A consumer electronics brand sells camera gadgets to beginners and families, and has them made under contract. It needs a foldable quadcopter camera drone that goes into a jacket pocket or small bag, flies from a phone, and films holidays, gardens and living rooms. Its buyers have never flown before. They will bump walls, force the folding arms and break propellers, so a damaged blade must be changeable at home with a screwdriver.

The drone must hold its place indoors without satellite reception and notice walls ahead, behind and on both sides. The user aims the camera from the phone, also while the drone stands on a table. A spent battery is swapped without tools and charged from any phone charger. The drone flies indoors and in calm, dry weather outdoors. A clip-on propeller guard may follow as an accessory and needs a place to attach.

The price on the shelf is fixed by rival products, so the ex-works price weighs more than speed or range.

| Target or limit | Value |
|---|---|
| Yearly volume | 200,000 |
| Ex-works price, with one battery | US$25 at most |
| Flying mass | 163 g |
| Ready to fly, over the propellers | within 320 x 320 mm |
| Folded, with everything fitted | within 160 x 140 x 80 mm |
| Supply | one 3.7 V lithium cell |
| Power in hover | 28 W |
| Hover time | 15 minutes |
| Hand load at a rotor, pushing an open arm past its end of travel | 20 N |
| Camera aim | level to straight down |
| Pictures | 720p video at 30 frames a second, 1080p stills |
| Charging | Micro-USB, 5 V, 1 A at most |

The designer's answer:

**What the limits ask**

At 163 g each rotor hovers on 0.40 N. Fifteen minutes at 28 W is 7 Wh, or 1.9 Ah at 3.7 V. The hardest handling case is 20 N at a rotor against the open stop.

**Fitting four propellers into a pocket**

1. *Short arms on fixed stubs.* Arms hinged at the flanks, 80 mm apart, would need to be about 74 mm long to reach the rotors, so front and rear pods would have to pass each other when folded. I put the hinges at the ends of fixed stubs, 117 mm apart, with 42 mm from hinge to rotor. Folded through 130°, the pods lie end to end with 8 mm between them. The shorter arm also lowers the stop's moment.

2. *120 mm propellers with swinging blades.* The open limit would admit 150 mm propellers. Laid back along the folded arms, their tips would span about 169 mm, over the 160 allowed. With 120 mm the folded aircraft is about 144 mm long. Each blade swings on its own post, so it gives way in a strike and comes off with one screw.

**Lifting it at this price**

3. *Geared brushed motors.* Brushless motors need a three-phase controller each. The price decides for 8.5 x 23 mm coreless brushed motors, each with one switch. Such a motor gives 0.63 mN·m an ampere (3.7 V / 5,864 rad/s). Driving the propeller directly, hover's 4.6 mN·m would take 7.3 A. An 11-tooth pinion and a 52-tooth gear, ratio 4.73, bring this to an estimated 1.9 A with losses.
   - At 7,900 rpm a propeller needs 6.6 mN·m. At 2.6 A the motor gives 0.63 x 2.6 x 4.73 = 7.7 mN·m before losses.
   - A hardened 1.5 mm shaft runs in two oil-filled bronze bushes. Its head bears on the lower bush and carries the lift.
   - The nylon pinion and acetal gear run dry.
   - Propeller wash enters through slots in the pod cap, passes the motor and leaves by a slot in the foot.

4. *A removable 2,000 mAh cell.* At 30 x 52 x 11 mm it holds 7.4 Wh. The pack slides in at the tail under the main board and meets two sprung contacts, so there is no plug to mate. It has 1.2 mm over the cell for swelling. The charger is in the pack, and its socket is reached only with the pack out.

**Arms that stay open and survive a hand**

5. *A spring detent.* Friction under a screw would fade as the plastic creeps. An H-shaped leaf of 0.2 mm spring steel drops into slots in the arm's eye, open and folded. It should hold 37 mN·m against the rotor's 6.6, an estimate to be tested.

6. *A stop beside the hinge.* The 20 N makes 20 x 42 = 840 N·mm. The eye's wall meets a lug 6.65 mm from the hinge axis, giving 126 N. Over 1.5 x 3.6 mm this is 23 MPa of bearing on ABS. The stub's wall and a gusset back the lug.

7. *Leads round the hinge post.* The post carries a screw, so it can't be hollow for wires. The eye is open at the back instead, and the leads pass round the post on the side that folding slackens. A rib in the beam grips them.

**Seeing ahead, below and around**

8. *Tilt without stabilising.* A stabilised mount would add motors and mass. One 2 g servo lies behind the camera and turns it through two equal 30-tooth gears. Put in line with the tilt axis, its 17.5 mm body would stand out beside the 18.8 mm camera head. The feet hold the tilt axis 12 mm up, so the turning camera clears the ground by 2.7 mm.

9. *One receiver for four directions.* Four receivers would cost more and need more leads. Four infrared emitters fire in turn, and a lens with a hollow cone turns level echoes down onto one receiver. They sit in a turret with the emitters at 61.5 mm, above the spinners' tips at 51 mm.

10. *A second camera in the belly.* It watches the floor for drift. Both cameras are the same bought module, read by a video board in the front of the fuselage.

**Making 200,000 a year**

- Shells, arms, pack, turret and camera body: injection-moulded ABS, mostly with walls of 1.1 to 1.4 mm and 1° of draft. Where mould halves shut on each other, most edges lean 4°. The lower shell needs one slide, for the battery's mouth.
- Lamp lenses: moulded polycarbonate. Camera window: acrylic.
- Spur and tilt gears and propeller hubs: moulded acetal. Pinions and blades: moulded nylon. Gates sit on hubs, faces or roots, never on teeth.
- Shafts: headed stainless wire, knurled, hardened and ground. Bushes: sintered.
- Detent leaves and battery contacts: stamped and formed strip.
- Boards: etched and reflowed FR4.
- Bought: motors, servo, camera modules, cell, emitters, receiver, aerials, power switch and 54 tapping screws.
- The pod's outer side has a 12 mm wide opening for a propeller guard.

**Putting it together and opening it again**

1. Press the bushes into the arm, push the shaft up through them and press on the gear.
2. Fit motor and pinion, then the cap. Press on propeller hub and spinner with the shaft's head on an anvil, and close the foot.
3. Close the camera, trap it and its servo between two bracket halves, and add gears and cheeks.
4. Fill the lower shell: belly camera, video board, nose camera, tray, contacts, main board.
5. Lay the upper shell on its back in a nest. Add turret, lamps, button, leaves, arms and bezel.
6. Hold the lower shell 40 mm away and mate the plugs. The leads have loops for this. Close with eight screws.
7. Screw on the blades and slide in the pack.

For service, the pack leaves by a thumb latch and each blade by one screw. An arm's underside comes off with the arm in place.

**Check against the brief**

The lighter walls, the leaner supply of video and lamps and the bigger cell named here are still missing from the model that follows, and its release waits for all three.

- Volume: to be tested on the line. Every process is a repeat process.
- Price: not costed. Brushed motors, one receiver and an unstabilised camera serve it. Parts, moulding and assembly have to be added up against the US$25 before release.
- Mass: missed. Fuselage 71 g, arms 4 x 16 g, pack 44 g and camera 2 g come to about 180 g. Some 18 g must come off, first from the walls of shells and arms; how thin they can go has to be worked out, and may cost strength at the stop.
- Ready to fly: met, 290 x 284 mm.
- Folded: met with the blades laid back, about 144 x 127 x 69 mm.
- Supply: met, one 3.7 V cell.
- Hover power: missed. The motors take 4 x 1.9 A x 3.7 V = 28 W, the video supply up to 3 W more, the lamps 0.7 W and the controller 0.3 W. At 163 g the motors would take about 28 x 163 / 181 = 25.2 W; the video supply and the lamps together must then be held to 2.5 W, which may dim the lamps, but not the belly's, by whose light the second camera watches the floor.
- Hover time: missed. 7.4 Wh / 32 W is 14 minutes to a flat cell, less with a reserve. Even 28 W takes 7 Wh in 15 minutes, so the cell must grow by a reserve for landing; its size has to be worked out, and its added mass saved elsewhere.
- 20 N at a rotor: to be tested. The bearing stress is moderate, but lug, post and shell share the load.
- Camera aim: met, the tilt turns the 90° from level to straight down, with 2.7 mm to the ground. Play in the arms' hinges takes about 0.2 / 7.3 x 33 = 0.9 mm of it.
- Pictures: the module is rated for both; the radio link is to be tested.
- Holding its place and noticing walls: to be tested.
- Bumps, and calm, dry weather outdoors: not shown yet. The blades give way, but arms, pods and shells need knock tests, and the aircraft needs flights outdoors.
- Charging: met, by a Micro-USB socket and a charger that takes 0.9 A at 5 V, against 1 A. The pack must come out first.

Weak spots still open:
- The lift reserve is modest: about 2.5 N at 4 V and 2.2 N at 3.7 V, against 1.77 N of weight. At 163 g the latter would be 2.2 / 1.60 = 1.4 times the weight. If trial flights on a low cell show that this is too little to steer and climb, gearing or propeller must change.
- The tilt has no slip clutch, so a knock on the camera reaches the servo's gears. The tilt gear must get one, unless the servo is first shown to survive such knocks.
- The guard opening is only a place to attach; its hold needs a trial with the guard.

design.py (build123d, millimetres) builds the pieces and their assembly, and ends with product, the parts list, where each made piece names the folder of its shop programs. Its other words: bodies: what moves as one, the first standing still; joins: how the copies of a body hold; joints: a tree, each at 0 in the pose drawn; after: joints that move first; holds_by: the pair that keeps a setting, or hand, or load; stops: copies that meet at the end of a range; couples: gears, screws, belts and cables; cables: drawn only; order: each copy with the way it comes from, and how far; show: about six seconds of the product at work; comes_out: pulls right out; bends: pressed aside as the other moves; limbs: a latch, tab or flap that bends as part of its piece; yearly: how many are made in a year; spec: the ratings, loads, sizes and flows of such a product; drives: what moves each axis; tools: tool points with their payload; balances: it walks, flies, swims or balances. Part 1 of 3:

FILE: design.py
"""P9 folding camera quadcopter. The nose points to -y, the aircraft's left is +x, and the feet stand on z = 0."""
from functools import cache
from math import acos, asin, atan2, cos, degrees, hypot, pi, radians, sin, tan

from build123d import *


TOP_WALL, WALL, THIN, DRAFT = 1.4, 1.2, 1.1, 1  # upper shell, lower shell, small covers and ribs, degrees
COVE, ROOT_COVE, CHIN_COVE = 0.6, 0.3, 0.4  # inside corners: between walls, at the roots of ribs, and behind the camera's cheeks
SHUT = 4  # degrees at the edges of windows, where the mould's halves shut on each other
GATE_ROOM = (3, 0.5)  # a pocket in a seat, for the stub of the other piece's gate: diameter and depth
FIT, GLUE, PRESS = 0.1, 0.05, 0.04  # moulded play and glue line a side, press on the diameter
PCB = 0.8
SMALL, LARGE = 1.4, 1.7  # tapping screws
PILOT, CLEAR, WELL = {SMALL: 1.05, LARGE: 1.3}, {SMALL: 1.6, LARGE: 1.9}, {SMALL: 3.0, LARGE: 3.5}
BOSS = {SMALL: 3.0, LARGE: 3.6}

# Skeleton
ROTOR_X, ROTOR_Y, SWEEP = 85, 82, 34
ARM_LENGTH, FOLD = 42, 130
CORNERS = {"front left": (1, -1), "front right": (-1, -1), "rear left": (1, 1), "rear right": (-1, 1)}
TILT_Y, TILT_Z, TILT = -67, 12, 90

# Fuselage. Plans are the left half, from nose to tail: x, y, corner radius.
SPLIT_Z, CREASE_Z, BROW_Z, CHIN_Z, BELLY_Z, SKY_Z = 26.5, 34.5, 36.5, 21.5, 8, 46.5
WAIST = [(26.4, -30, 2), (24.4, 25, 20), (18.8, 57.6, 2.5), (0, 61.4, 65)]
CREASE = [(19.8, -30, 2), (17.8, 25, 20), (15.4, 57.8, 2), (0, 60.6, 60)]
RIDGE = [(15.6, -30, 2), (13.6, 25, 20), (10.4, 56.5, 2), (0, 58.3, 40)]
BAY_FRONT_Y, BILGE_Z, KEEL_EDGE = -46.6, 20.5, 0.7
BILGE = [(21, -46.3, 4), (26, -30, 10), (24, 25, 20), (18.6, 57.4, 2.5), (0, 61.2, 65)]
KEEL = [(17.5, -45.8, 4), (19.2, -30, 10), (19, 25, 20), (18.2, 57.1, 2.5), (0, 60.9, 65)]
SHOULDER = [(13.4, -69, 3), (26.8, -59.4, 2.2), (30.7, -26.6, 2.5), (14, 2, 2)]
NOSE_LEAN, CORNER_LEAN, SIDE_LEAN, BROW_LEAN = -0.34, -0.25, 0.05, 0.7  # mm inward for each mm up
CHIN_TUCK = (4.2, 3.5, 1.8, 1.8, 1.8)  # nose, corner, side, rear facet, back
# Roof rows: y, half width of the deck, its height, height of the shoulder facet at ROOF_X.
ROOF = [(-76, 13.4, 36.6, 34.6), (-65, 13.6, 40, 36.2), (-54, 14.3, 43.5, 36.8), (-42, 14.9, 45.1, 36.9), (-28, 15.1, 45.6, 36.4),
        (-12, 15, 45.7, 33.5), (6, 14.5, 45.1, 31), (25, 13.7, 43.7, 29), (44, 12.8, 41.9, 27.5), (63, 12, 39.9, 26)]
ROOF_X, DECK_STEP = 34, 0.8
SEAM = [(-28.6, -57.3, 0), (-28.6, -90, 0), (28.6, -90, 0), (28.6, -57.3, 0), (23.5, -57.3, 6), (13.5, -65.3, 2), (-13.5, -65.3, 2), (-23.5, -57.3, 6)]
VENT_Y, VENT_Z, VENT_HALF, VENT_SLOTS, VENT_PITCH, VENT_SLOT = -58.5, 40.7, 13.1, 13, 2, (0.6, 2.8)
VENT_FLARE = 9  # the slots narrow toward their roots
GILL_Y, GILL_WIDTH, GILL_BACK = (20.2, 24), 2.2, [(16.4, 37.4), (15.4, 42.4)]
BUTTON_Y, BUTTON_D, BUTTON_TOP, BUTTON_RING, BUTTON_TRAVEL = -30, 9.6, 45.5, 4.4, 0.25
BUTTON_PLAY = 0.3  # under its stop, so that it never rests pressed
BADGE_Y, BADGE_Z, BADGE_SLOPE, BADGE, BADGE_RIM = 38.5, 43.7, -5.5, (20.5, 7.4), (0.5, 2.4)
BADGE_FOOT_Z = 40
BAR_Y, BAR_LENGTH, BAR_TOP, BAR_LAMPS, BAR_PITCH = 7, 41, 30, 7, 6
BAR_DEPTH, BAR_GROOVE, STRIP = 4.4, (1.3, 1.05), (45, 4.8)
HEADLIGHT_X, HEADLIGHT_Z, HEADLIGHT_D, DISH_D, DISH_DEPTH = 20.5, 31.8, 5.1, 8.4, 0.8
HEADLIGHT_CROWN, LENS_CROWN = 1.4, 0.6
VISOR, VISOR_DEPTH = [(12, 28.4, 3), (18, 27.3, 3), (25.2, 27.3, 3), (25.2, 35.9, 1.2), (18.5, 35.9, 4), (12, 34.2, 4)], 0.3  # the sunk panel under the brow, round both headlights, as x, z, corner radius
LAMP_D, LENS_FLANGE, LENS_POCKET, HEADLIGHT_REACH, POD_LENS_REACH = 7.6, 2.2, (5.5, 1.2), 4.8, 5
SHELL_SCREWS = [(23.5, -51.5), (-23.5, -51.5), (27, 43), (-27, 43)]
GUSSET = (13.3, 28.4, 30.6)  # ties each rear stub into flank and roof: its inner edge, front and foot
EAR, EAR_WIDTH, EAR_LIFT = 1.2, 4.4, 0.2  # bezel ears between the shell bosses

# Stub arms and forks
STUB_R, STUB_TAPER, STUB_LENGTH, STUB_TOP, STUB_EDGE = 8.5, 0.042, 48, 34, 1
FORK_LOW, FORK_HIGH, FORK_BACK = 23.3, 31, 3
POST_D, POST_PLAY, POST_Z, THRUST_D, TONGUE_AT = 5.5, 0.2, 25, 7.6, 20
STOP_LUG, STOP_GUSSET = (2.8, 5.8, 8, 27.1), (11, 24.8)  # the open stop: length, inner and outer radius, top; its gusset's length and top
# The detent is an H of spring strip whose bridge has a nose; it holds 37 mN m against the rotor's 7
LEAF, LEAF_LEG, LEAF_R, LEAF_RISE, LEAF_BEND, LEAF_ANGLE = (12.8, 2.6, 0.2), (2.5, 15.8), 5.2, 1.15, 0.8, 50
LEAF_SINK, LEAF_SEAT, LEAF_ROOT, DETENT_SLOT = 0.75, 0.8, 1, (2.9, 1.6)

# Folding arm, about its rotor axis with x outward
BEAM_LOW, SEAM_Z, BEAM_TOP, EYE_R, BEAM_HALF, BEAM_EDGE = 23.5, 24.5, 30.8, 7.4, 6.7, 0.7
BEAM_SIDE = 1.5  # its side walls
POD_R, POD_TOP, CAP_TOP, CAP_EDGE, LOBE_X, LOBE_R = 12.7, 35, 37, 1.1, -11, 5.5
CAP_SLOT_R, CAP_SLOT, CAP_SLOT_ARC, CAP_HOLE_X, CAP_HOLE, COLLAR_D, COLLAR_TOP = 7.6, 2.3, 52, -8.6, 2.4, 6.6, 38.2
BREATHER_R, BREATHER_AT, BREATHER_ARC = 6.9, 27, 26
SOCKET_HALF, SOCKET_TOP, SOCKET_BACK = 6, 27.8, 8.6
FOOT = [(24, 0, 12.55, -10.2, 6.4), (21.3, -0.5, 11.9, -10.1, 6.3), (18.6, -2.3, 10.5, -10.1, 6.2), (15.6, -4.7, 8.7, -10, 6.1),
        (11.8, -7.1, 6.9, -9.9, 6), (7.6, -8.5, 5.8, -9.8, 5.8), (3.4, -9.1, 5.3, -9.6, 5.5), (0, -9.3, 3.9, -9.4, 4)]
POD_LENS_D, POD_LENS_X, POD_LENS_Z, POD_LENS_TILT = 8, 5, 16.2, 37
CAP_SCREW_R, CAP_SCREW_AT, CAP_BOSS = 10, 60, 2.9
FOOT_SCREWS, FOOT_SEAT_Z = [(-26, 0), (-1, 8.6), (-1, -8.6)], 24.8
WINDOW_TOP, SKIRT_R = 27.3, STUB_R + 0.2  # the eye's open back; the underside ends outside the fork, so that it comes off in place
GRIP_X, GRIP_Y, GRIP_Z, GRIP_SLOT = -31, 3.5, (25.8, 28), 1.6  # the rib that pinches the leads
FOOT_SLOT = (2.4, 13, -12.4)  # up the foot's inboard side, where the motor's cooling air leaves: width, height, and its end in the sole
PORT_D, PORTS = 2.8, [(5.6, 50), (8.3, 127)]  # in the pod's floor, which let the propeller's wash down to the motor: radius and angle

# Rotor drive
MODULE, PINION_TEETH, GEAR_TEETH, SHIFT, BACKLASH = 0.3, 11, 52, 0.35, 0.08
MOTOR_X = -MODULE * (PINION_TEETH + GEAR_TEETH) / 2
MOTOR_D, MOTOR_LENGTH, MOTOR_SHAFT, MOTOR_NOSE = 8.5, 23, (1, 4.6), (3, 0.5)
DECK_Z = BEAM_TOP - THIN
SHAFT_D, SHAFT_LENGTH, SHAFT_HEAD = 1.5, 26.2, (2.6, 0.6)
SEAT_D, SEAT_BORE = 1.4, 1.35  # the knurled seat of gear, propeller and spinner; knurls are drawn plain
BUSH_D, BUSH_LENGTH, BUSH_BORE, BUSH_PRESS = 4.6, 2, 1.55, 0.07  # the bushes are porous, and hold their oil
TUBE_LOW, TUBE_TOP, END_FLOAT = 23, 31.3, 0.15
GEAR_Z, GEAR_FACE, GEAR_WEB, GEAR_HUB, GEAR_RIM_D, GEAR_HOLES = TUBE_TOP + END_FLOAT, 2, 0.9, 3.8, 12.8, (6, 4.3, 2.8)
PINION_LENGTH, PINION_HOLE, MOTOR_GRIP, MOTOR_PRESS, SOLE_VENT = 3.2, 4.6, 2.8, 0.09, 3  # the motor's socket is slit, and springs
TAIL_RIBS, TAIL_GRIP, TAIL_LEDGE = (0, 120, 240), 3, 2.8  # in the foot, round the motor's tail and under it

# Propeller: two blades that swing on the posts of a hub. Blade rows: radius, pitch angle, thickness. Its plan runs out along the trailing edge and back along the leading edge.
# It lifts 0.44 N at 6,600 rpm (hover, 1.9 A) and 0.63 N at 7,900 rpm, where it takes 6.6 mN m and 2.6 A.
# Behind 0.12 ohm of leads and switch, and 0.04 of pack, the four lift 2.5 N at 4 V and 2.2 N at 3.7 V, against a weight of 1.77 N.
PROP_R, PROP_Z, HUB_D, HUB_LOW, FLARE_D, HUB_TOP = 60, 45, 6, 38.6, 8.4, 46.3
BLADE = [(-6, 0, 1.7), (6, 0, 1.7), (11, 3, 1.7), (17, 20, 1.3), (24, 25, 1), (33, 22, 0.9), (42, 19, 0.85), (51, 16.5, 0.8), (61, 14.5, 0.8), (72, 13, 0.8)]
BLADE_PLAN = [(10, -2.3), (13, -3), (22, -6.6), (36, -7.3), (52, -4.4), (58.5, -2.4), (PROP_R, 0), (57.5, 2.8), (48, 5), (32, 6.6), (21, 5.8), (13, 2.9), (10, 2.3)]
BLADE_SPAN, CAMBER = 9, 0.8
PIVOT_R, PIVOT_D, ROOT_D, ROOT_THICK, ROOT_END, YOKE_THICK, WASHER = 7.5, 3, 5.4, 2, 12, 2.1, (4.2, 0.3)  # the roots clear the hub by 0.6, for their gates' stubs
HUB_CORING, LEAD_IN = (3.6, 6.2), 0.2
BLADE_SWING = round(180 - degrees(asin((FLARE_D + ROOT_D) / 2 / PIVOT_R)), 1)  # either way, until its root lies against the hub
PROP_ANGLE = 90  # a whole number of gear teeth
SPINNER_D, SPINNER_HEIGHT = 7, 4.7
SPINNER_BORE = (1.38, 3)  # only the knurl's crests bite, so that the plated cone doesn't split

# Turret
PLINTH = [(10.4, -21.8, 10), (12.4, 12, 5)]
SEAT_Z, PLINTH_TOP, PLINTH_TUCK, NECK_Y, NECK_D = 47, 51.6, (3.8, 2.7, 3, 2.7), -8.5, 13.4
HEAD_Z, HEAD_ROWS = 61.5, [(-17, 8.8, 13.2, 6.3), (-1.2, 8.8, 13.2, 6.3), (7, 8.3, 11.4, 4.3)]  # y, half flat, half width, half height
FACE, SIDE_EYE_Y, EYE_D, RECEIVER_Y, RECEIVER_D = 1.1, -4, 3.1, -5.5, 4.3
HEAD_SCREWS, PLINTH_SCREWS, NECK_HOLE = [(3.8, NECK_Y), (-3.8, NECK_Y)], [(4.5, 4.5), (-4.5, 4.5)], (0, -5.3, 3.6)
PLINTH_SEAT_Z = SEAT_Z - 2.1  # of its screws' heads
PRY_Y, PRY = -6, (10, 0.5)
LED_LENGTH, LED_LEADS, TURRET_BOARD = 5.2, 3, (7.9, -12.8, 1.7)  # half width, front, back
RECEIVER, SLEEVE_BORE = (3.95, 0.8), 5.7  # a sleeve from roof to board shuts the emitters' stray light out
PRISM_RISE, PRISM_CONE, PRISM_FLANGE, PRISM_GAP = 0.8, 1.8, 5.4, 0.4  # the receiver's lens: its hollow cone turns level echoes down
PRISM_FLAT = SLEEVE_BORE / 2 - GATE_ROOM[1]  # on its flange, for the gate's stub

# Nose camera, about the tilt axis
CAMERA_HALF, CAMERA_R, CAMERA_FRONT, CAMERA_CORNER, LENS_X = 9.4, 6.4, 7.3, 2.6, -4.8
CAMERA_EDGE = 1  # tilting, this edge stays 2.7 above the soles
CHEEK_IN, CHEEK_OUT, CHEEK_R, CHEEK_RISE, CHEEK_STEPS = 9.8, 14.5, 7.7, 30, [(6, 1.4), (3.7, 2.8)]
TILT_MODULE, TILT_TEETH, TILT_FACE, TILT_GEAR_X = 0.4, 30, 1.7, 11.2  # the gears clear the cheek by 0.5, for their gates' stubs
SERVO_REACH = TILT_MODULE * TILT_TEETH
SERVO, SERVO_END, SERVO_TOP = (16.2, 8.3, 17.5), 4.1, (7, 2)  # 2 g servo: case, output from its end, gear tower
TRUNNION_D, TRUNNION_BORE, TRUNNION_PLAY, KEY_D, KEY_FLATS = 4, 2, 0.15, 3, 2
SPLINE = (15, 3, 2.5)  # the servo's output: teeth, and diameters over and under them
MODULE_SIDE, MODULE_DEPTH, MODULE_BARREL = 6.5, 4, (3.6, 1.8)  # camera modules
CHEEK_SCREW, CHEEK_EAR = (17.2, -53.5), 2

# Battery and bay
CELL, SWELL = (30, 52, 11), 1.2  # room over the pouch, which grows by a tenth as it ages
PACK_HALF, PACK_FRONT, PACK_LOW, PACK_HEIGHT, BAY_PLAY = 16.5, -16, BELLY_Z + WALL + FIT, CELL[2] + SWELL + 2 * THIN, 0.2
PACK_TOP = PACK_LOW + PACK_HEIGHT
PACK_PLAN = [(PACK_HALF, PACK_FRONT, 1.6), (PACK_HALF, 57.5, 1.6), (0, 60.9, 60)]
PACK_BOARD, CELL_Y, USB = (28, 12), -9.5, (8.6, 3.4)  # the opening takes a Micro-USB B socket
CHARGE_LAMP, PEEP_D = (7.8, 1.3), 2.4  # the lamp on the pack's board, and the hole in the floor that shows it
JOINT_ROOM, PACK_EDGE, LID_NOSE, MOUTH_RAMP = 1.15, 1.2, 0.4, (1.2, 0.3)  # before the pack's board, for its solder joints; lead-ins of case, lid and bay
PULL_TAB, PULL_RIBS = (12, 8), (4.4, 7.2)
LATCH_ROOT, LATCH_TIP, LATCH_HALF, LATCH_SWING, BARB = 43, 56, 6.5, 5, (3.5, 0.9)
LATCH_PAD, LATCH_RIBS = (2.8, 0.9), (50.4, 52.6, 54.8)  # the thumb pad: half width, and how far it stands under the belly
PACK_KEY, LATCH_BACKSTOP = (0.8, 48, 57.2), (54, 1.2)  # the lid's wings, which keep an upturned pack off the contacts: width, from, to
CONTACT_X, CONTACT_Y, CONTACT_Z, CONTACT, CONTACT_BEND = 7.5, -22, 28, (4, 0.4), 0.8
CONTACT_TAB, CONTACT_ANGLES, CONTACT_LEG, CONTACT_TIP = (5, 2.6), (66, 55), 11, 1.2
RAIL_Y, RAIL = (-18, 39), 1.3

# Boards
TRAY_Z, TRAY_Y, TRAY_SCREWS = PACK_TOP + BAY_PLAY, (-25, 46), [(x, y) for x in (19, -19) for y in RAIL_Y]
MAIN_Z, MAIN_Y, MAIN_HALF, MAIN_SCREWS = 31, (-46.5, 27), 15, [(x, y) for x in (12, -12) for y in (-16, 23)]
MAIN_PROPS = [(x, -23) for x in (13.6, 0, -13.6)]
VIDEO_Z, VIDEO_Y, VIDEO_HALF, VIDEO_SCREWS = 16.5, (-41.5, -20.5), 18, [(15, -23.5), (-15, -23.5)]
BELLY_CAMERA, BELLY_LAMP, BELLY_LENS_D = (-4, -32), (7, -32), 5
SWITCH, PLUNGER = (4.5, 3), (2.4, 0.8)
BAROMETER, FOAM = (-9.5, -8), (6, 6, 4)
# Sockets: x, y, and the direction in which their pins count. JST EH, 3 A, for the arms, JST SUR for the cameras and JST SH for all else
EH_PITCH, SH_PITCH = 2.5, 1
ARM_SOCKETS = {"front left": (12.2, -29.8, 90), "front right": (-12.5, -29.8, 90), "rear left": (12.4, 14, -90), "rear right": (-11.6, 14, -90)}
HEADLIGHT_SOCKET, STRIP_SOCKET, BADGE_SOCKET, TURRET_SOCKET, LINK_SOCKET = (6.8, -21.1), (11.5, 4.5), (2.9, 23.6), (0, -10.2), (5, -15.8)
VIDEO_SOCKETS = {"link": (13.8, -38.6), "lamp": (13.8, -33.3), "servo": (13.8, -28), "nose": (-13.8, -38.6), "belly": (-13.8, -33.3)}
AERIAL, RADIO_AERIAL_Y, WIFI_AERIAL_Y = (20, 4.6, 0.3), 43.3, -41.6
# Wire holes
FEED_Y, RADIO_FEED, WIFI_MODULE, WIFI_FEED = -26, (-3, 25), (0, -30.7), (6, -23.6)
LAMP_HOLES, STRIP_HOLES, CELL_HOLES, THERMISTOR_HOLE, TURRET_PITCH = (0.7, -1.9), (3, -2.15), (11.2, 8.6), (6.8, 10.4), 1.1
TURRET_HOLES = [(-4.3, 0.5, 4), (4.3, 0.5, 3)]  # the middle of each row, and its leads


# Sketch and solid helpers

def both(half):
    """A whole plan, anticlockwise, from its left half."""
    return half + [(-x, y, r) for x, y, r in reversed(half) if x]


def outline(corners, inset=0):
    """A polygon with round corners, moved in by inset: one number, or one for each edge that ends at a corner."""
    insets = inset if isinstance(inset, (list, tuple)) else [inset] * len(corners)
    spots, lines = [Vector(x, y) for x, y, _ in corners], []
    for k, spot in enumerate(spots):
        way = (spot - spots[k - 1]).normalized()
        normal = Vector(-way.Y, way.X)
        lines.append((normal, normal.dot(spot) + insets[k]))
    with BuildSketch() as sketch:
        moved = []
        for k, ((n, a), (m, b)) in enumerate(zip(lines, lines[1:] + lines[:1])):
            turn = n.X * m.Y - n.Y * m.X
            shrink = min(insets[k], insets[(k + 1) % len(insets)]) * (1 if turn > 0 else -1)
            moved.append((Vector((a * m.Y - b * n.Y) / turn, (b * n.X - a * m.X) / turn), corners[k][2] and max(corners[k][2] - shrink, 0.3)))
        Polygon(*[spot for spot, _ in moved], align=None)
        for spot, radius in moved:
            if radius:
                fillet(sketch.vertices().sort_by_distance(spot)[0], radius)
    return sketch.sketch


def stack(*levels, plane=Plane.XY, ruled=True):
    """A loft through (height, sketch) levels above a plane."""
    with BuildPart() as part:
        loft([plane.offset(height) * sketch.face() for height, sketch in levels], ruled=ruled)
    return part.part


def lean(height, angle=DRAFT):
    return abs(height) * tan(radians(angle))


def oblong(x0, x1, y0, y1, radius=0):
    return [(x0, y0, radius), (x1, y0, radius), (x1, y1, radius), (x0, y1, radius)]


def rib(corners, tip, root, plane=Plane.XY, draft=DRAFT):
    """A prism that has its plan's size at tip, and grows toward root by the draft."""
    return stack((tip, outline(corners)), (root, outline(corners, -lean(tip - root, draft))), plane=plane)


TOP, FLOOR = -1, 0


def rounded(body, end, radius=COVE):
    """The body with the edges of its top or its floor rounded."""
    with BuildPart() as part:
        add(body)
        fillet(part.faces().sort_by(Axis.Z)[end].edges(), radius)
    return part.part


def edges_at(shape, *spots):
    """The edges that pass nearest to these places, on both sides of the aircraft."""
    return list(dict.fromkeys(shape.edges().sort_by_distance((side * x, y, z))[0] for x, y, z in spots for side in (1, -1)))


def turned(profile, at=Location()):
    """A revolve of (radius, z) points about z."""
    with BuildPart() as part:
        with BuildSketch(Plane.XZ):
            Polygon(*profile, align=None)
        revolve(axis=Axis.Z)
    return at * part.part


def pegs(d, tip, root, places=((0, 0),), draft=DRAFT):
    """Round bosses or core pins of diameter d at tip."""
    peg = turned([(0, tip), (d / 2, tip), (d / 2 + lean(tip - root, draft), root), (0, root)])
    return [Pos(x, y) * peg for x, y in places]


def holes(d, z0, z1, places=((0, 0),)):
    return pegs(d, z0, z1, places, draft=0)


def block(x0, x1, y0, y1, z0, z1):
    with BuildPart() as part:
        with Locations(((x0 + x1) / 2, (y0 + y1) / 2, (z0 + z1) / 2)):
            Box(abs(x1 - x0), abs(y1 - y0), abs(z1 - z0))
    return part.part


def polar(radius, angle, x=0):
    return x + radius * cos(radians(angle)), radius * sin(radians(angle))


def flip(shape):
    """The same on the other side of the aircraft."""
    return shape.mirror(Plane.YZ)


# Places

ARM_AT = {name: Location((sx * ROTOR_X, sy * ROTOR_Y, 0), (0, 0, degrees(atan2(sy * sin(radians(SWEEP)), sx * cos(radians(SWEEP)))))) for name, (sx, sy) in CORNERS.items()}
ELBOW_AT = {name: at * Pos(-ARM_LENGTH, 0) for name, at in ARM_AT.items()}
HAND = {name: -sx * sy for name, (sx, sy) in CORNERS.items()}  # 1: the arm folds anticlockwise, and its rotor turns clockwise
ELBOWS = [(at.position.X, at.position.Y) for at in ELBOW_AT.values()]
FLANK_SLOPE = (WAIST[0][0] - CREASE[0][0]) / (CREASE_Z - SPLIT_Z)
FLANK_TAPER = (WAIST[0][0] - WAIST[1][0]) / (WAIST[1][1] - WAIST[0][1])
FLANK_AT = [Pos(side * (WAIST[1][0] + (WAIST[1][1] - BAR_Y) * FLANK_TAPER), BAR_Y) * Rot(0, 0, 90 - side * (90 - degrees(atan2(FLANK_TAPER, 1)))) for side in (1, -1)]
BADGE_PLANE = Plane(Pos(0, BADGE_Y, BADGE_Z) * Rot(BADGE_SLOPE, 0, 0))
POD_LENS_PLACE = Pos(POD_LENS_X, 0, POD_LENS_Z) * Rot(180, 0, 0)
TILT_AT = Pos(0, TILT_Y, TILT_Z)
SERVO_AT = TILT_AT * Rot(CHEEK_RISE, 0, 0) * Pos(0, SERVO_REACH, 0)


def headlight_plane(side):
    """The nose's corner facet at the lamp's centre, looking out."""
    (x0, y0, _), (x1, y1, _) = SHOULDER[:2]
    out = Vector(y1 - y0, x0 - x1).normalized()
    y = y0 + (HEADLIGHT_X - x0) * (y1 - y0) / (x1 - x0) - CORNER_LEAN * (HEADLIGHT_Z - SPLIT_Z) / out.Y
    return Plane((side * HEADLIGHT_X, y, HEADLIGHT_Z), x_dir=(-out.Y, side * out.X, 0), z_dir=(side * out.X, out.Y, CORNER_LEAN))


def headlight_place(side):
    """A headlight's lens looks straight ahead, with its dome sloping as the facet does."""
    facet = headlight_plane(side)
    return Plane(facet.origin - facet.z_dir * 0.4, x_dir=(facet.z_dir.X, 0, facet.z_dir.Z), z_dir=(0, -1, 0)).location


def at_elbows(shape):
    """A feature of a fork that folds anticlockwise, at all four forks."""
    return [at * (shape if HAND[name] > 0 else shape.mirror(Plane.XZ)) for name, at in ELBOW_AT.items()]


# The skin. Each body is the outside at wall = 0, and the room inside at the wall's thickness.

def shoulder_plan(nose, corner, side, facet, back, rounder=0):
    return outline(both([(x, y, radius + rounder) for x, y, radius in SHOULDER]), [nose, corner, side, facet, back, facet, side, corner])


def stub_plan(inset):
    r = STUB_R - inset
    x, y = polar(r, 90 - degrees(atan2(STUB_TAPER, 1)))
    root = y + STUB_TAPER * (STUB_LENGTH + x)
    with BuildSketch() as sketch:
        with BuildLine():
            ThreePointArc((x, -y), (r, 0), (x, y))
            Polyline((x, y), (-STUB_LENGTH, root), (-STUB_LENGTH, -root), (x, -y))
        make_face()
    return sketch.sketch


def stub(wall, end):
    """The upper or lower half of a stub arm, from the shells' seam to z = end."""
    high = abs(end - SPLIT_Z) - wall
    with BuildPart() as part:
        if wall:
            add(stack((SPLIT_Z, stub_plan(wall)), (SPLIT_Z + high, stub_plan(wall + lean(high)))))
        else:
            extrude(Pos(0, 0, SPLIT_Z) * stub_plan(0), amount=high, dir=(0, 0, 1), taper=DRAFT)
        fillet(part.faces().sort_by(Axis.Z)[TOP].edges(), COVE if wall else STUB_EDGE)
        if end < SPLIT_Z:
            mirror(about=Plane.XY.offset(SPLIT_Z), mode=Mode.REPLACE)
    return part.part


@cache
def roof(wall):
    """All under the deck and the shoulder facets."""
    edge = lambda half, deck: [(half + DECK_STEP / 2, deck - DECK_STEP, 0), (half - DECK_STEP / 2 - wall, deck, 0)]
    return stack(*[(-y, outline(both([(ROOF_X, 0, 0), (ROOF_X, eaves, 0), *edge(half, deck)]), wall)) for y, half, deck, eaves in ROOF], plane=Plane.XZ, ruled=False)


def scoop(wall):
    """The air scoop in front of the ribbed vent."""
    floor = oblong(-VENT_HALF, VENT_HALF, -80, VENT_Y, 0.8)
    return stack((VENT_Z - wall, outline(floor, [-wall, -wall, -wall, -wall * 0.8])), (VENT_Z + 5, outline(floor, [-wall - 0.3, -wall, -wall - 0.3, -4 - wall * 1.3])))


@cache
def upper_body(wall):
    steep = wall * hypot(1, FLANK_SLOPE)
    rise, brow = BROW_Z - SPLIT_Z, SKY_Z - BROW_Z
    with BuildPart() as part:
        add(stack((SPLIT_Z, outline(both(WAIST), [wall, steep, steep, wall, wall, steep, steep])),
                  (CREASE_Z, outline(both(CREASE), [wall, steep, steep, wall, wall, steep, steep])), (SKY_Z, outline(both(RIDGE), wall))))
        nose, corner, side = wall * 1.15 + NOSE_LEAN * rise, wall * 1.15 + CORNER_LEAN * rise, wall + SIDE_LEAN * rise
        add(stack((SPLIT_Z, shoulder_plan(*[wall] * 5)), (BROW_Z, shoulder_plan(nose, corner, side, side, side)),
                  (SKY_Z, shoulder_plan(nose + BROW_LEAN * brow, corner + BROW_LEAN * brow, *[side + SIDE_LEAN * brow] * 3))))
        add(roof(wall), mode=Mode.INTERSECT)
        add(scoop(wall), mode=Mode.SUBTRACT)
        seat = stack((SEAT_Z - 5, outline(both(PLINTH), wall - 0.1)), (SEAT_Z - wall, outline(both(PLINTH), wall)))
        add([*at_elbows(stub(wall, STUB_TOP)), rounded(seat, TOP) if wall else seat])
    return part.part


@cache
def upper_room():
    """The upper shell's room, rounded under the shoulders and the tail."""
    with BuildPart() as part:
        add(upper_body(TOP_WALL))
        fillet(edges_at(part, (SHOULDER[1][0], ROOF[3][0], BROW_Z + TOP_WALL), (0, RIDGE[-1][1], ROOF[-1][2])), COVE)
    return part.part


@cache
def lower_hull(wall):
    rim = [(BILGE[0][0] + 1, BAY_FRONT_Y, 4), (*WAIST[0][:2], 10), *WAIST[1:]]
    keel = [(BELLY_Z + wall, outline(both(KEEL), wall))] if wall else [(BELLY_Z + KEEL_EDGE, outline(both(KEEL))), (BELLY_Z, outline(both(KEEL), KEEL_EDGE))]
    hull = stack((SPLIT_Z, outline(both(rim), wall)), (BILGE_Z + wall / 3, outline(both(BILGE), wall * 1.05)), *keel)
    return rounded(hull, FLOOR) if wall == WALL else hull


@cache
def lower_body(wall):
    share = 1 - wall / (SPLIT_Z - CHIN_Z)
    with BuildPart() as part:
        add(lower_hull(wall))
        floor = shoulder_plan(*[tuck * share + wall * 1.25 for tuck in CHIN_TUCK], rounder=2 * wall)
        chin = stack((SPLIT_Z, shoulder_plan(wall * 1.3, wall * 1.2, *[wall * 1.05] * 3)), (CHIN_Z + wall, floor))
        add(rounded(chin, FLOOR) if wall == WALL else chin)
        add(at_elbows(stub(wall, CHIN_Z)))
    return part.part


def nose_zone(gap=0):
    """What belongs to the bezel."""
    return stack((SPLIT_Z - 1, outline(SEAM, gap)), (SKY_Z, outline(SEAM, gap - lean(SKY_Z - SPLIT_Z))))


def fork_gaps(tip, root, back=FORK_BACK):
    """What the beams sweep through between open and folded. back: where the stub's wall ends on the side of the open stop."""
    way = Vector(*polar(1, FOLD - degrees(atan2(EYE_R - BEAM_HALF, ARM_LENGTH + LOBE_X))))
    start = Vector(*polar(EYE_R + 0.02, FOLD + 90))
    reach = start + way * 21
    plan = [(-back, -12, 0), (12, -12, 0), (12, reach.Y, 0), (reach.X, reach.Y, 0), (start.X, start.Y, 0), (-back, start.Y - 2, 0)]
    return at_elbows(rib(plan, tip, root, draft=SHUT))


def lower_fork_gaps():
    return fork_gaps(FORK_LOW, SPLIT_Z + 1, back=GLUE)


def bar_notches():
    return [at * rib(oblong(-BAR_DEPTH - 1, 2, -BAR_LENGTH / 2 - GLUE, BAR_LENGTH / 2 + GLUE), BAR_TOP + GLUE, SPLIT_Z - 1) for at in FLANK_AT]


def beam_plan(inset):
    with BuildSketch() as sketch:
        with BuildLine():
            eye, end = EYE_R - inset, BEAM_HALF - inset
            ThreePointArc((-ARM_LENGTH, eye), (-ARM_LENGTH - eye, 0), (-ARM_LENGTH, -eye))
            Polyline((-ARM_LENGTH, -eye), (-8, -end), (-8, end), (-ARM_LENGTH, eye))
        make_face()
    return sketch.sketch


def arm_room(wall):
    """The hollow under the beam's top and the pod's floor."""
    side = wall + BEAM_SIDE - THIN
    with BuildPart() as part:
        add(rounded(stack((SEAM_Z, beam_plan(side)), (BEAM_TOP - wall, beam_plan(side + lean(BEAM_TOP - SEAM_Z) + 0.1))), TOP))
        add(rounded(pegs(2 * (POD_R - wall - lean(BEAM_TOP - SEAM_Z)), BEAM_TOP - wall, SEAM_Z)[0], TOP))
    return part.part


def foot_section(bowl_x, bowl_r, sleeve_x, sleeve_r):
    """A pear: the bowl under the gear blended into the sleeve round the motor."""
    centre, points = (bowl_x + 2 * sleeve_x) / 3, []
    for k in range(32):
        angle = 360 * k / 32
        reach = [(x - centre) * cos(radians(angle)) + (r * r - ((x - centre) * sin(radians(angle))) ** 2) ** 0.5 for x, r in ((bowl_x, bowl_r), (sleeve_x, sleeve_r))]
        points.append(polar(max(reach), angle, centre))
    with BuildSketch() as sketch:
        with BuildLine():
            add(Edge.make_spline([Vector(p) for p in points], periodic=True, parameters=list(range(33))))
        make_face()
    return sketch.sketch


@cache
def foot_body(wall=0):
    return stack(*[(z + wall * (0.6 if z else 1), foot_section(bx, br - wall * 0.95, sx, sr - wall)) for z, bx, br, sx, sr in FOOT], ruled=False)


def head_section(flat, wide, high):
    with BuildSketch() as sketch:
        with BuildLine():
            Line((-flat, -high), (flat, -high))
            ThreePointArc((flat, -high), (wide, 0), (flat, high))
            Line((flat, high), (-flat, high))
            ThreePointArc((-flat, high), (-wide, 0), (-flat, -high))
        make_face()
    return sketch.sketch


HEAD_PLANE = Plane((0, 0, HEAD_Z), x_dir=(1, 0, 0), z_dir=(0, -1, 0))


@cache
def head_body(wall=0):
    """The turret's head; its room is open to the front."""
    ys = [HEAD_ROWS[0][0] - wall, HEAD_ROWS[1][0], HEAD_ROWS[2][0] - wall]
    with BuildPart() as part:
        with BuildSketch(Plane.YZ):
            Polygon((-30, HEAD_Z - 10), (ys[2] - 0.4, HEAD_Z - 10), (ys[2] - 0.05, HEAD_Z), (ys[2] - 0.4, HEAD_Z + 10), (-30, HEAD_Z + 10), align=None)
        extrude(amount=20, both=True)
        add(stack(*[(-y, head_section(flat - wall * 0.25, wide - wall, high - wall)) for y, (_, flat, wide, high) in zip(ys, HEAD_ROWS)], plane=HEAD_PLANE), mode=Mode.INTERSECT)
    return part.part


def cheek_plan(inset=0, top=0):
    """A cheek seen from the side, as (y, z) about the tilt axis; top lifts its upper edge."""
    with BuildSketch() as sketch:
        SlotCenterPoint(polar(15, CHEEK_RISE), polar(30, CHEEK_RISE), 2 * (CHEEK_R - inset))
        with Locations((BAY_FRONT_Y - TILT_Y - FIT - inset, CHIN_Z - TILT_Z + top)):
            Rectangle(60, 60, align=(Align.MAX, Align.MAX), mode=Mode.INTERSECT)
    return sketch.sketch


# Fuselage

LEAF_Z = BEAM_TOP - LEAF_SINK + LEAF_RISE
BUTTON_STOP_Z = BUTTON_TOP - 2.1
PLUNGER_TOP = MAIN_Z + PCB + SWITCH[1] + PLUNGER[1]
BELLY_CAMERA_Z = BELLY_Z + MODULE_BARREL[1] + FIT
WINDOW_FRONT = TILT_Y + 3.6
CHEEK_SCREWS = [(side * CHEEK_SCREW[0], CHEEK_SCREW[1]) for side in (1, -1)]
CONTACT_SCREWS = [(side * CONTACT_X, CONTACT_Y) for side in (1, -1)]


def slot_plan(length, width, x=0, y=0):
    with BuildSketch() as sketch:
        with Locations((x, y)):
            SlotOverall(length, width, rotation=90)
    return sketch.sketch


def badge_prism(inset, z0, z1):
    return stack(*[(z, slot_plan(*[size - 2 * inset - 2 * lean(z - z0) for size in BADGE], 0, BADGE_Y)) for z in (z0, z1)])


@cache
def make_upper_shell():
    leaf_half, leg_in, leg_end = LEAF[0] / 2, LEAF[0] / 2 - LEAF_LEG[0], LEAF_LEG[1] / 2
    under_top = STUB_TOP - WALL / 2
    # A hinge post with its thrust collar, the four seats of the detent leaf, and the fence behind it
    with BuildPart() as post:
        for side in (1, -1):
            for end in (1, -1):
                x0, x1 = sorted((end * (leg_end - LEAF_SEAT) - LEAF_R, end * (leg_end + 0.5) - LEAF_R))
                add(rib(oblong(x0, x1, *sorted((side * leg_in, side * (leaf_half + 0.2)))), LEAF_Z + LEAF[2], under_top))
        add(rib(oblong(-LEAF_R - leg_end - FIT - TOP_WALL, -LEAF_R - leg_end - FIT, -leaf_half - 0.4, leaf_half + 0.4), FORK_HIGH, under_top))
        add(pegs(POST_D, POST_Z, under_top) + pegs(THRUST_D, FORK_HIGH, under_top))
    bosses = [boss & roof(WALL / 2) for boss in pegs(BOSS[LARGE], SPLIT_Z + EAR_LIFT + EAR, SKY_Z, SHELL_SCREWS[:2]) + pegs(BUTTON_D + 2.6, BUTTON_STOP_Z, SKY_Z, [(0, BUTTON_Y)])]
    pilots = holes(PILOT[LARGE], POST_Z - 1, POST_Z + 6, ELBOWS) + holes(PILOT[LARGE], SPLIT_Z - 1, SPLIT_Z + 6, SHELL_SCREWS)
    pry = block(PLINTH[0][0] + 0.45, 14, PRY_Y - PRY[0] / 2, PRY_Y + PRY[0] / 2, SEAT_Z - PRY[1], SEAT_Z + 1)
    turret_seat = [pry, flip(pry), *holes(CLEAR[SMALL], PLINTH_SEAT_Z - 1, SEAT_Z + 1, PLINTH_SCREWS), *holes(NECK_D - 3, SEAT_Z - 2, SEAT_Z + 1, [(0, NECK_Y)])]
    vent = stack(*[(z, outline(oblong(-VENT_SLOT[0] / 2, VENT_SLOT[0] / 2, -VENT_SLOT[1] / 2, VENT_SLOT[1] / 2), [-flare, 0, -flare, 0])) for z, flare in ((-4, 0), (0, 0), (4, lean(4, VENT_FLARE)))])
    # Two blind gills in each flank, with a pad behind them
    gills = [stack(*[(z, outline(oblong(x, x + 3, y - GILL_WIDTH / 2, y + GILL_WIDTH / 2), (GILL_BACK[0][1] - z) / 40)) for x, z in GILL_BACK]) for y in GILL_Y]
    gill_x, gill_z = GILL_BACK[0]
    gill_pad = rib(oblong(gill_x - WALL - 0.3, gill_x + 1, GILL_Y[0] - GILL_WIDTH, GILL_Y[1] + GILL_WIDTH), gill_z - WALL - FIT, gill_z + 4) & upper_body(WALL / 2)
    gusset = rib(oblong(GUSSET[0], WAIST[0][0], GUSSET[1], GUSSET[1] + TOP_WALL), GUSSET[2], SKY_Z) & upper_body(WALL / 2)
    with BuildPart() as part:
        add([upper_body(0), stack(*[(z, slot_plan(BADGE[0] + 2 * rim, BADGE[1] + 2 * rim)) for z, rim in ((-1.9, BADGE_RIM[1]), (0, BADGE_RIM[0]))], plane=BADGE_PLANE)])
        add(upper_room(), mode=Mode.SUBTRACT)
        add([nose_zone(), *fork_gaps(FORK_HIGH, SPLIT_Z - 1), *bar_notches()], mode=Mode.SUBTRACT)
        add([*at_elbows(post.part), *bosses, *pegs(BOSS[LARGE], SPLIT_Z, under_top, SHELL_SCREWS[2:]), *pegs(BOSS[LARGE], PLINTH_SEAT_Z, SEAT_Z - WALL / 2, PLINTH_SCREWS)])
        add([*pilots, *turret_seat, *holes(BUTTON_D + 4 * FIT, BUTTON_STOP_Z - 1, SKY_Z, [(0, BUTTON_Y)]), badge_prism(0, BADGE_FOOT_Z - 1, SKY_Z)], mode=Mode.SUBTRACT)
        add([gill_pad, flip(gill_pad), gusset, flip(gusset)])
        add(gills + [flip(gill) for gill in gills], mode=Mode.SUBTRACT)
        with Locations((0, VENT_Y + 0.8, VENT_Z)):
            with GridLocations(VENT_PITCH, 0, VENT_SLOTS, 1):
                add(vent, mode=Mode.SUBTRACT)
    return part.part


def screw_wells():
    """Where the screws go in from below: place, and the height of the head's seat."""
    return [(place, POST_Z - WALL) for place in ELBOWS] + [(place, SPLIT_Z - WALL) for place in SHELL_SCREWS]


def bay_mouth():
    half, low, high = PACK_HALF + BAY_PLAY, PACK_LOW - FIT, PACK_TOP + BAY_PLAY
    key = half + PACK_KEY[0]
    return block(-half, half, 54, 90, low, high) + block(-key, key, 54, 90, PACK_TOP - THIN - BAY_PLAY, high) + mouth_ramp()


def mouth_ramp():
    """The lead-in of the bay's floor, which follows the tail's curve."""
    (long, deep), half, low = MOUTH_RAMP, PACK_HALF + BAY_PLAY, PACK_LOW - FIT
    floor = stack((low - deep, outline(both(KEEL), -FIT)), (low, outline(both(KEEL), long)))
    return block(-half, half, LATCH_TIP + 1, 90, low - deep, low) - floor


def servo_windows():
    return [rib(oblong(-CHEEK_OUT + THIN, CHEEK_OUT - THIN, WINDOW_FRONT, BAY_FRONT_Y - THIN - FIT, 0.5), CHIN_Z - 0.3, SPLIT_Z, draft=SHUT),
            rib(oblong(-CHEEK_IN - 0.4, CHEEK_IN + 0.4, BAY_FRONT_Y - 3, BAY_FRONT_Y + 4), CHIN_Z - 3.4, SPLIT_Z, draft=SHUT)]


@cache
def make_lower_shell():
    in_floor, in_chin, floor = BELLY_Z + WALL / 2, CHIN_Z + WALL / 2, BELLY_Z + WALL
    rail_x, stop_y, pocket, (x, y) = PACK_HALF + BAY_PLAY + FIT, PACK_FRONT - 0.15, MODULE_SIDE / 2 + FIT, BELLY_CAMERA
    (lug, lug_in, lug_out, lug_top), (gusset, gusset_top) = STOP_LUG, STOP_GUSSET
    # A hinge boss with its thrust collar, the lug that stops the open arm, backed by the stub's wall and a gusset, and two tongues that locate the upper shell
    with BuildPart() as hinge:
        add(pegs(POST_D, POST_Z, in_chin) + pegs(THRUST_D, BEAM_LOW - 0.03, in_chin))
        add(rib(oblong(-lug, -0.05, -lug_out, -lug_in), lug_top, in_chin))
        add(rib([(-gusset, -lug_out - 0.3, 0), (-1, -lug_out + 0.2, 0), (-1, -lug_in - FIT, 0), (-lug - 1, -lug_in - FIT, 0), (-gusset, 0.3 - lug_out, 0)], gusset_top, in_chin))
        inside = STUB_R + STUB_TAPER * TONGUE_AT - TOP_WALL
        for side in (1, -1):
            add(rib(oblong(-TONGUE_AT, THIN - TONGUE_AT, *sorted((side * (inside - 1.6), side * (inside - 0.15)))), SPLIT_Z + 1.2, in_chin))
            add(rib(oblong(-TONGUE_AT, THIN - TONGUE_AT, *sorted((side * (inside - 1), side * (inside + 0.6)))), SPLIT_Z - 0.2, in_chin))
    # A battery rail with the pack's stop
    rail = rib([(rail_x - 3.5, stop_y - RAIL, 0), (rail_x, stop_y - RAIL, 0), (rail_x, RAIL_Y[0] - 0.5, 0), (rail_x + RAIL, RAIL_Y[0] - 0.5, 0),
                (rail_x + RAIL, RAIL_Y[1] + 0.5, 0), (rail_x, RAIL_Y[1] + 0.5, 0), (rail_x, stop_y, 0), (rail_x - 3.5, stop_y, 0)], TRAY_Z, in_floor)
    bosses = pegs(POST_D, SPLIT_Z + EAR_LIFT - GLUE, in_chin, SHELL_SCREWS[:2]) + pegs(POST_D, SPLIT_Z, in_chin, SHELL_SCREWS[2:])
    bosses += pegs(BOSS[SMALL], CHIN_Z + 4, in_chin, CHEEK_SCREWS) + pegs(BOSS[SMALL], VIDEO_Z, in_floor, VIDEO_SCREWS)
    tray_bosses = Compound(pegs(BOSS[SMALL] + 0.2, TRAY_Z, BELLY_Z, TRAY_SCREWS)) & lower_hull(WALL / 2)
    # A coaming round the servo's window
    x0, y0 = CHEEK_OUT - THIN + 2 * FIT, WINDOW_FRONT - 2 * FIT
    plans = [oblong(-SHELL_SCREWS[0][0], SHELL_SCREWS[0][0], y0 - TOP_WALL, y0), *[oblong(*sorted((side * x0, side * (x0 + TOP_WALL))), y0 - THIN / 2, BAY_FRONT_Y + WALL / 2) for side in (1, -1)]]
    coaming = [rib(plan, SPLIT_Z - 2 * FIT, in_chin) & lower_body(WALL / 2) for plan in plans]
    camera_seat = rib(oblong(x - pocket - THIN, x + pocket + THIN, y - pocket - THIN, y + pocket + THIN, 0.8), BELLY_CAMERA_Z + 2, in_floor)
    belly_holes = [block(x - pocket, x + pocket, y - pocket, y + pocket, BELLY_CAMERA_Z, SPLIT_Z) + holes(MODULE_BARREL[0] + 2 * FIT, 0, SPLIT_Z, [BELLY_CAMERA])[0],
                   *holes(BELLY_LENS_D + 3 * GLUE, 0, floor + 1, [BELLY_LAMP]), block(-LATCH_HALF - 1, LATCH_HALF + 1, LATCH_ROOT + 4, LATCH_TIP + FIT, 0, floor + 1),
                   block(-LATCH_PAD[0] - 4 * FIT, LATCH_PAD[0] + 4 * FIT, LATCH_TIP, 70, 0, floor + 1)]  # the latch's window, and the way out for its pad
    wells = [pegs(WELL[LARGE], seat, CHIN_Z - 1, [place])[0] + holes(CLEAR[LARGE], seat - 1, SPLIT_Z + 1, [place])[0] for place, seat in screw_wells()]
    pilots = holes(PILOT[SMALL], TRAY_Z - 4, SPLIT_Z, TRAY_SCREWS) + holes(PILOT[SMALL], VIDEO_Z - 4, SPLIT_Z, VIDEO_SCREWS) + holes(PILOT[SMALL], CHIN_Z - 1, SPLIT_Z, CHEEK_SCREWS)
    with BuildPart() as part:
        add(lower_body(0))
        fillet(edges_at(part, (WAIST[1][0], RAIL_Y[1], CHIN_Z)), COVE)
        fillet(edges_at(part, (0, BAY_FRONT_Y, CHIN_Z)), CHIN_COVE)
        add(lower_body(WALL), mode=Mode.SUBTRACT)
        add([rail, flip(rail)])
        fillet(edges_at(part, (rail_x, 0, floor)), COVE)
        fillet(edges_at(part, (rail_x + RAIL, 0, floor + 1)), ROOT_COVE)
        add([*lower_fork_gaps(), bay_mouth(), *servo_windows()], mode=Mode.SUBTRACT)
        add([*at_elbows(hinge.part), *bosses, tray_bosses, *coaming, camera_seat])
        add([*belly_holes, *wells, *pilots], mode=Mode.SUBTRACT)
    return part.part


@cache
def make_nose_bezel():
    x, y = SHELL_SCREWS[0]
    # A forked ear, clamped by the shells' front screw
    with BuildPart() as ear:
        add(rib(oblong(x - EAR_WIDTH / 2, x + EAR_WIDTH / 2, SPLIT_Z + EAR_LIFT, SPLIT_Z + EAR_LIFT + EAR), -y, 12 - y, Plane.XZ))
        add(block(x - EAR_WIDTH / 2, x + EAR_WIDTH / 2, y, y + 2, SPLIT_Z + EAR_LIFT, SPLIT_Z + EAR_LIFT + EAR))
        add(upper_body(WALL / 2), mode=Mode.INTERSECT)
        with BuildSketch(Plane.XY.offset(SPLIT_Z)):
            with Locations((x, y + 2)):
                SlotCenterToCenter(4, CLEAR[LARGE], rotation=90)
        extrude(amount=2 * EAR, mode=Mode.SUBTRACT)
    with BuildPart() as part:
        add(upper_body(0) & nose_zone(FIT))
        add([upper_body(TOP_WALL), rib(both(VISOR), -SEAM[0][1], 80, Plane.XZ) - upper_body(VISOR_DEPTH)], mode=Mode.SUBTRACT)
        add([ear.part, flip(ear.part)])
        # Headlight dishes, with a sleeve behind each for the lens
        for side in (1, -1):
            facet, lens_at = headlight_plane(side), headlight_place(side)
            sleeve = (lens_at * pegs(HEADLIGHT_D + 2 * THIN + 0.3, -HEADLIGHT_REACH, 5)[0]).split(facet.offset(-0.6), keep=Keep.BOTTOM)
            add([sleeve, turned([(0, -DISH_DEPTH - THIN), (HEADLIGHT_D / 2 + 0.6, -DISH_DEPTH - THIN), (DISH_D / 2 + 1, -0.7), (0, -0.7)], facet.location)])
            add([turned([(0, -DISH_DEPTH), (HEADLIGHT_D / 2, -DISH_DEPTH), (DISH_D / 2 + 0.6, 0.3), (0, 0.3)], facet.location), lens_bore(HEADLIGHT_D, HEADLIGHT_REACH, lens_at)], mode=Mode.SUBTRACT)
    return part.part


def lens_bore(d, reach, at):
    return at * pegs(d + 2 * GLUE - 2 * lean(5), 5, -reach - 0.5)[0]

def lens_dome(d, tilt, high, sunk=0):
    """All behind a lens's crown, which slopes down toward +x."""
    with BuildPart() as part:
        with BuildSketch(Plane.XZ):
            with BuildLine():
                crown = TangentArc((0, high - sunk), (d * 0.75, -1.2 * high - sunk), tangent=(1, 0))
                Polyline(crown @ 1, (3 * d, -d - sunk), (3 * d, -4 * d), (0, -4 * d), crown @ 0)
            make_face()
        revolve(axis=Axis.Z)
    return Rot(0, tilt, 0) * part.part


def lens_room(d, tilt, reach, high, wall):
    """The hollow of a lens, with the pocket for the lamp board's parts."""
    (pocket, deep), back, spare = LENS_POCKET, -reach - (LENS_FLANGE if d < LAMP_D else 0), WALL - wall
    room = pegs(d - 2 * wall - 2 * lean(4), 4, back)[0] & lens_dome(d, tilt, high, wall)
    return room + holes(pocket + 2 * spare, back, back + deep + spare)[0] if d < LAMP_D else room


def lens(d, tilt, reach, high):
    """A lamp's lens: a cup along z with a domed crown at z = 0, and a flange behind its barrel if the lamp board is wider."""
    with BuildPart() as part:
        add(pegs(d - 2 * lean(4), 4, -reach))
        add(lens_dome(d, tilt, high), mode=Mode.INTERSECT)
        if d < LAMP_D:
            add(holes(LAMP_D, -reach - LENS_FLANGE, -reach))
        add(lens_room(d, tilt, reach, high, WALL), mode=Mode.SUBTRACT)
    return part.part


HEADLIGHT_LENS = (HEADLIGHT_D, degrees(acos(-headlight_plane(1).z_dir.Y)), HEADLIGHT_REACH, HEADLIGHT_CROWN)
POD_LENS, BELLY_LENS = (POD_LENS_D, POD_LENS_TILT, POD_LENS_REACH, LENS_CROWN), (BELLY_LENS_D, 0, WALL, LENS_CROWN)


def make_headlight_lens():
    return lens(*HEADLIGHT_LENS)


def make_pod_lens():
    return lens(*POD_LENS)


def make_belly_lens():
    return lens(*BELLY_LENS)


BAR_Z = (SPLIT_Z + BAR_TOP) / 2


def make_side_diffuser():
    low, (groove, deep) = SPLIT_Z + GLUE, BAR_GROOVE
    with BuildPart() as part:
        with BuildSketch(Plane.XZ):
            Polygon((-BAR_DEPTH, low), (-0.4, low), (-0.4, SPLIT_Z + 0.4 / FLANK_SLOPE), (-FLANK_SLOPE * (BAR_TOP - SPLIT_Z), BAR_TOP), (-BAR_DEPTH, BAR_TOP), align=None)
        extrude(amount=BAR_LENGTH / 2, both=True)
        add(stack(*[(x, outline(oblong(-BAR_LENGTH / 2, BAR_LENGTH / 2, low, BAR_TOP), lean(x + BAR_DEPTH))) for x in (-BAR_DEPTH, 0)], plane=Plane.YZ), mode=Mode.INTERSECT)
        add(block(-BAR_DEPTH - 1, deep - BAR_DEPTH, THIN - BAR_LENGTH / 2, BAR_LENGTH / 2 - THIN, BAR_Z - groove / 2, BAR_Z + groove / 2), mode=Mode.SUBTRACT)
        face = Plane((-FLANK_SLOPE * (BAR_Z + 0.1 - SPLIT_Z), 0, BAR_Z + 0.1), x_dir=(0, 1, 0), z_dir=(1, 0, FLANK_SLOPE))
        add([turned([(0, -0.2), (1.5, -0.2), (0.7, 0.3), (0, 0.3)], face.location * Pos((k - BAR_LAMPS // 2) * BAR_PITCH, 0)) for k in range(BAR_LAMPS)])
    return part.part


def make_badge():
    with BuildPart() as part:
        add(badge_prism(GLUE + lean(1), BADGE_FOOT_Z, SKY_Z))
        split(bisect_by=BADGE_PLANE.offset(0.2), keep=Keep.BOTTOM)
        chamfer(part.faces().sort_by(Axis.Z)[-1].edges(), 0.3)
        add(badge_prism(GLUE + WALL, BADGE_FOOT_Z - 1, SKY_Z).split(BADGE_PLANE.offset(-THIN), keep=Keep.BOTTOM), mode=Mode.SUBTRACT)
    return part.part


def make_button():
    r, ring, top, face, stop = BUTTON_D / 2, BUTTON_RING / 2, BUTTON_TOP, BUTTON_TOP - 0.25, BUTTON_STOP_Z - BUTTON_PLAY
    with BuildPart() as part:
        with BuildSketch(Plane.XZ):
            Polygon((0, PLUNGER_TOP), (1.2, PLUNGER_TOP), (1.3, top - 1.3), (r - THIN, top - 1.3), (r - THIN + 0.05, stop - THIN), (r + 1, stop - THIN), (r + 1, stop), (r, stop),
                    (r, top - 0.3), (r - 0.3, top), (r - 0.8, top), (r - 1.1, face), (ring + 0.35, face), (ring + 0.2, face + 0.2), (ring - 0.2, face + 0.2), (ring - 0.35, face), (0, face), align=None)
        revolve(axis=Axis.Z)
    return part.part


def make_tray():
    half, top = PACK_HALF + BAY_PLAY + FIT + THIN, TRAY_Z + THIN
    with BuildPart() as part:
        with BuildSketch(Plane.XY.offset(TRAY_Z)):
            add(outline(oblong(-half, half, *TRAY_Y, 2)))
            with Locations(*TRAY_SCREWS):
                Circle(2.2)
            with Locations((0, -3), (0, 13), (0, 35)):
                RectangleRounded(18, 11, 2, mode=Mode.SUBTRACT)
            with Locations(*[(x, y + 5) for x, y in CONTACT_SCREWS]):
                Rectangle(CONTACT[0] + 0.4, 3.6, mode=Mode.SUBTRACT)
        extrude(amount=THIN)
        add(pegs(2 * THIN, MAIN_Z, top - 0.5, MAIN_PROPS) + pegs(BOSS[SMALL], MAIN_Z, top - 0.5, MAIN_SCREWS) + pegs(BOSS[SMALL] + 0.4, CONTACT_Z, top - 0.5, CONTACT_SCREWS))
        add(holes(PILOT[SMALL], MAIN_Z - 4.5, MAIN_Z + 1, MAIN_SCREWS) + holes(PILOT[SMALL], TRAY_Z - 1, MAIN_Z, CONTACT_SCREWS) + holes(CLEAR[SMALL], TRAY_Z - 1, top + 1, TRAY_SCREWS), mode=Mode.SUBTRACT)
    return part.part


def bent_strip(start, flats, angles, radius, thick, width):
    """A strip that runs along +x on z = 0 from x = start: flats, with bends between them that fold up by their angles."""
    at, way, under, over = Vector(start, 0), 0, [], []
    up = lambda: Vector(polar(thick, way + 90))
    with BuildPart() as part:
        with BuildSketch(Plane.XZ):
            with BuildLine():
                Line(at, at + up())
                for flat, angle in zip(flats, [*angles, 0]):
                    end = at + Vector(polar(flat, way))
                    Line(at, end)
                    Line(at + up(), end + up())
                    at = end
                    if angle:
                        centre = at + Vector(polar(radius + thick if angle > 0 else -radius, way + 90))
                        swing = lambda point, share: centre + (point - centre).rotate(Axis.Z, angle * share)
                        for point in (at, at + up()):
                            ThreePointArc(point, swing(point, 0.5), swing(point, 1))
                        at, way = swing(at, 1), way + angle
                Line(at, at + up())
            make_face()
        extrude(amount=width / 2, both=True)
    return part.part


LEAF_ARC = (2 * LEAF_BEND + LEAF[2]) * Vector(sin(radians(LEAF_ANGLE)), 1 - cos(radians(LEAF_ANGLE)))
LEAF_SLOPE = (LEAF_RISE - LEAF_ARC.Y) / sin(radians(LEAF_ANGLE))
LEAF_END = LEAF[0] / 2 - LEAF_ARC.X - LEAF_SLOPE * cos(radians(LEAF_ANGLE))
LEAF_FLATS, LEAF_ANGLES = (LEAF_END, LEAF_SLOPE, LEAF_SLOPE, LEAF_END), (-LEAF_ANGLE, 2 * LEAF_ANGLE, -LEAF_ANGLE)
CONTACT_FLATS = (sum(CONTACT_TAB), CONTACT_LEG, CONTACT_TIP)


def make_detent_leaf():
    with BuildPart() as part:
        add(bent_strip(-LEAF[0] / 2, LEAF_FLATS, LEAF_ANGLES, LEAF_BEND, LEAF[2], LEAF[1]))
        with BuildSketch():
            with GridLocations(LEAF[0] - LEAF_LEG[0], 0, 2, 1):
                RectangleRounded(*LEAF_LEG, LEAF[2] / 2)
        extrude(amount=LEAF[2])
        fillet(edges_at(part, *[(LEAF[0] / 2 - LEAF_LEG[0], side * LEAF[1] / 2, LEAF[2] / 2) for side in (1, -1)]), LEAF_ROOT)
    return part.part


def make_contact():
    with BuildPart() as part:
        add(bent_strip(-CONTACT_TAB[0], CONTACT_FLATS, [-a for a in CONTACT_ANGLES], CONTACT_BEND, CONTACT[1], CONTACT[0]))
        Cylinder(CLEAR[SMALL] / 2, 2, mode=Mode.SUBTRACT)
    return part.part


# Battery pack

PACK_SPLIT = PACK_TOP - THIN
PACK_BOARD_Y = PACK_FRONT + THIN + JOINT_ROOM


def pack_body(wall=0):
    """Its rounded lower edges clear the radii in the bay's corners, and lead it in."""
    plan = both([(x, y, max(radius, wall + COVE + 0.4)) for x, y, radius in PACK_PLAN])
    return rounded(stack((PACK_LOW + wall, outline(plan, wall + lean(PACK_HEIGHT, 0.8))), (PACK_SPLIT, outline(plan, wall))), FLOOR, COVE if wall else PACK_EDGE)


def contact_windows():
    half, sill, top = CONTACT[0] / 2 + 0.6, PACK_LOW + 3.5, PACK_TOP + 1
    return [rib(oblong(x - half, x + half, PACK_FRONT - 1, PACK_BOARD_Y - 0.2 - lean(top - sill, SHUT)), sill, top, draft=SHUT) for x, _ in CONTACT_SCREWS]


def make_pack_case():
    (barb, deep), (pad, proud), (tab, reach), tail = BARB, LATCH_PAD, PULL_TAB, PACK_PLAN[2][1]
    with BuildPart() as part:
        add(pack_body())
        # The pull tab, ribbed underneath
        with BuildSketch(Plane.XY.offset(PACK_SPLIT)):
            add(outline(oblong(-tab / 2, tab / 2, PACK_PLAN[1][1], tail + reach, 2)))
        extrude(amount=-THIN)
        add([rib(oblong(1.5 - tab / 2, tab / 2 - 1.5, tail + y - THIN / 2, tail + y + THIN / 2), PACK_SPLIT - THIN - 0.8, PACK_SPLIT - THIN) for y in PULL_RIBS])
        add([pack_body(THIN), *contact_windows(), *holes(PEEP_D, PACK_LOW, PACK_LOW + 2 * THIN, [(-CHARGE_LAMP[0], PACK_BOARD_Y + PCB + PEEP_D / 2 + FIT)])], mode=Mode.SUBTRACT)
        # The board's slot, and the cell's rear stops
        edge, side, cell_end = PACK_BOARD[0] / 2 - 0.8, PACK_HALF - 0.6, CELL_Y + CELL[1] + 0.4
        plans = [oblong(edge, side - 0.4, PACK_FRONT + 0.8, PACK_BOARD_Y - 0.25), oblong(edge, side, PACK_BOARD_Y + PCB + 0.15, PACK_BOARD_Y + PCB + 0.15 + THIN), oblong(side - 5, side, cell_end, cell_end + THIN)]
        ribs = [rib(plan, PACK_SPLIT - 2, PACK_LOW + 0.9) for plan in plans]
        add(ribs + [flip(r) for r in ribs])
        # The latch: a tongue in the floor with a ramped barb, and a ribbed pad that stands out under the belly
        with BuildSketch(Plane.XY.offset(PACK_LOW)):
            add(outline(oblong(-LATCH_HALF - 1, LATCH_HALF + 1, LATCH_ROOT, LATCH_TIP + 1)))
            add(outline(oblong(-LATCH_HALF, LATCH_HALF, LATCH_ROOT - 1, LATCH_TIP)), mode=Mode.SUBTRACT)
        extrude(amount=THIN + FIT, both=True, mode=Mode.SUBTRACT)
        with BuildSketch(Plane.YZ):
            Polygon((LATCH_TIP - barb, PACK_LOW), (LATCH_TIP - 1.2, PACK_LOW - deep), (LATCH_TIP, PACK_LOW - deep), (LATCH_TIP, PACK_LOW), align=None)
        extrude(amount=LATCH_HALF, both=True)
        add([rib(oblong(-pad, pad, y - THIN / 2, y + THIN / 2, 0.4), BELLY_Z - proud, PACK_LOW + FIT) for y in LATCH_RIBS])
    return part.part
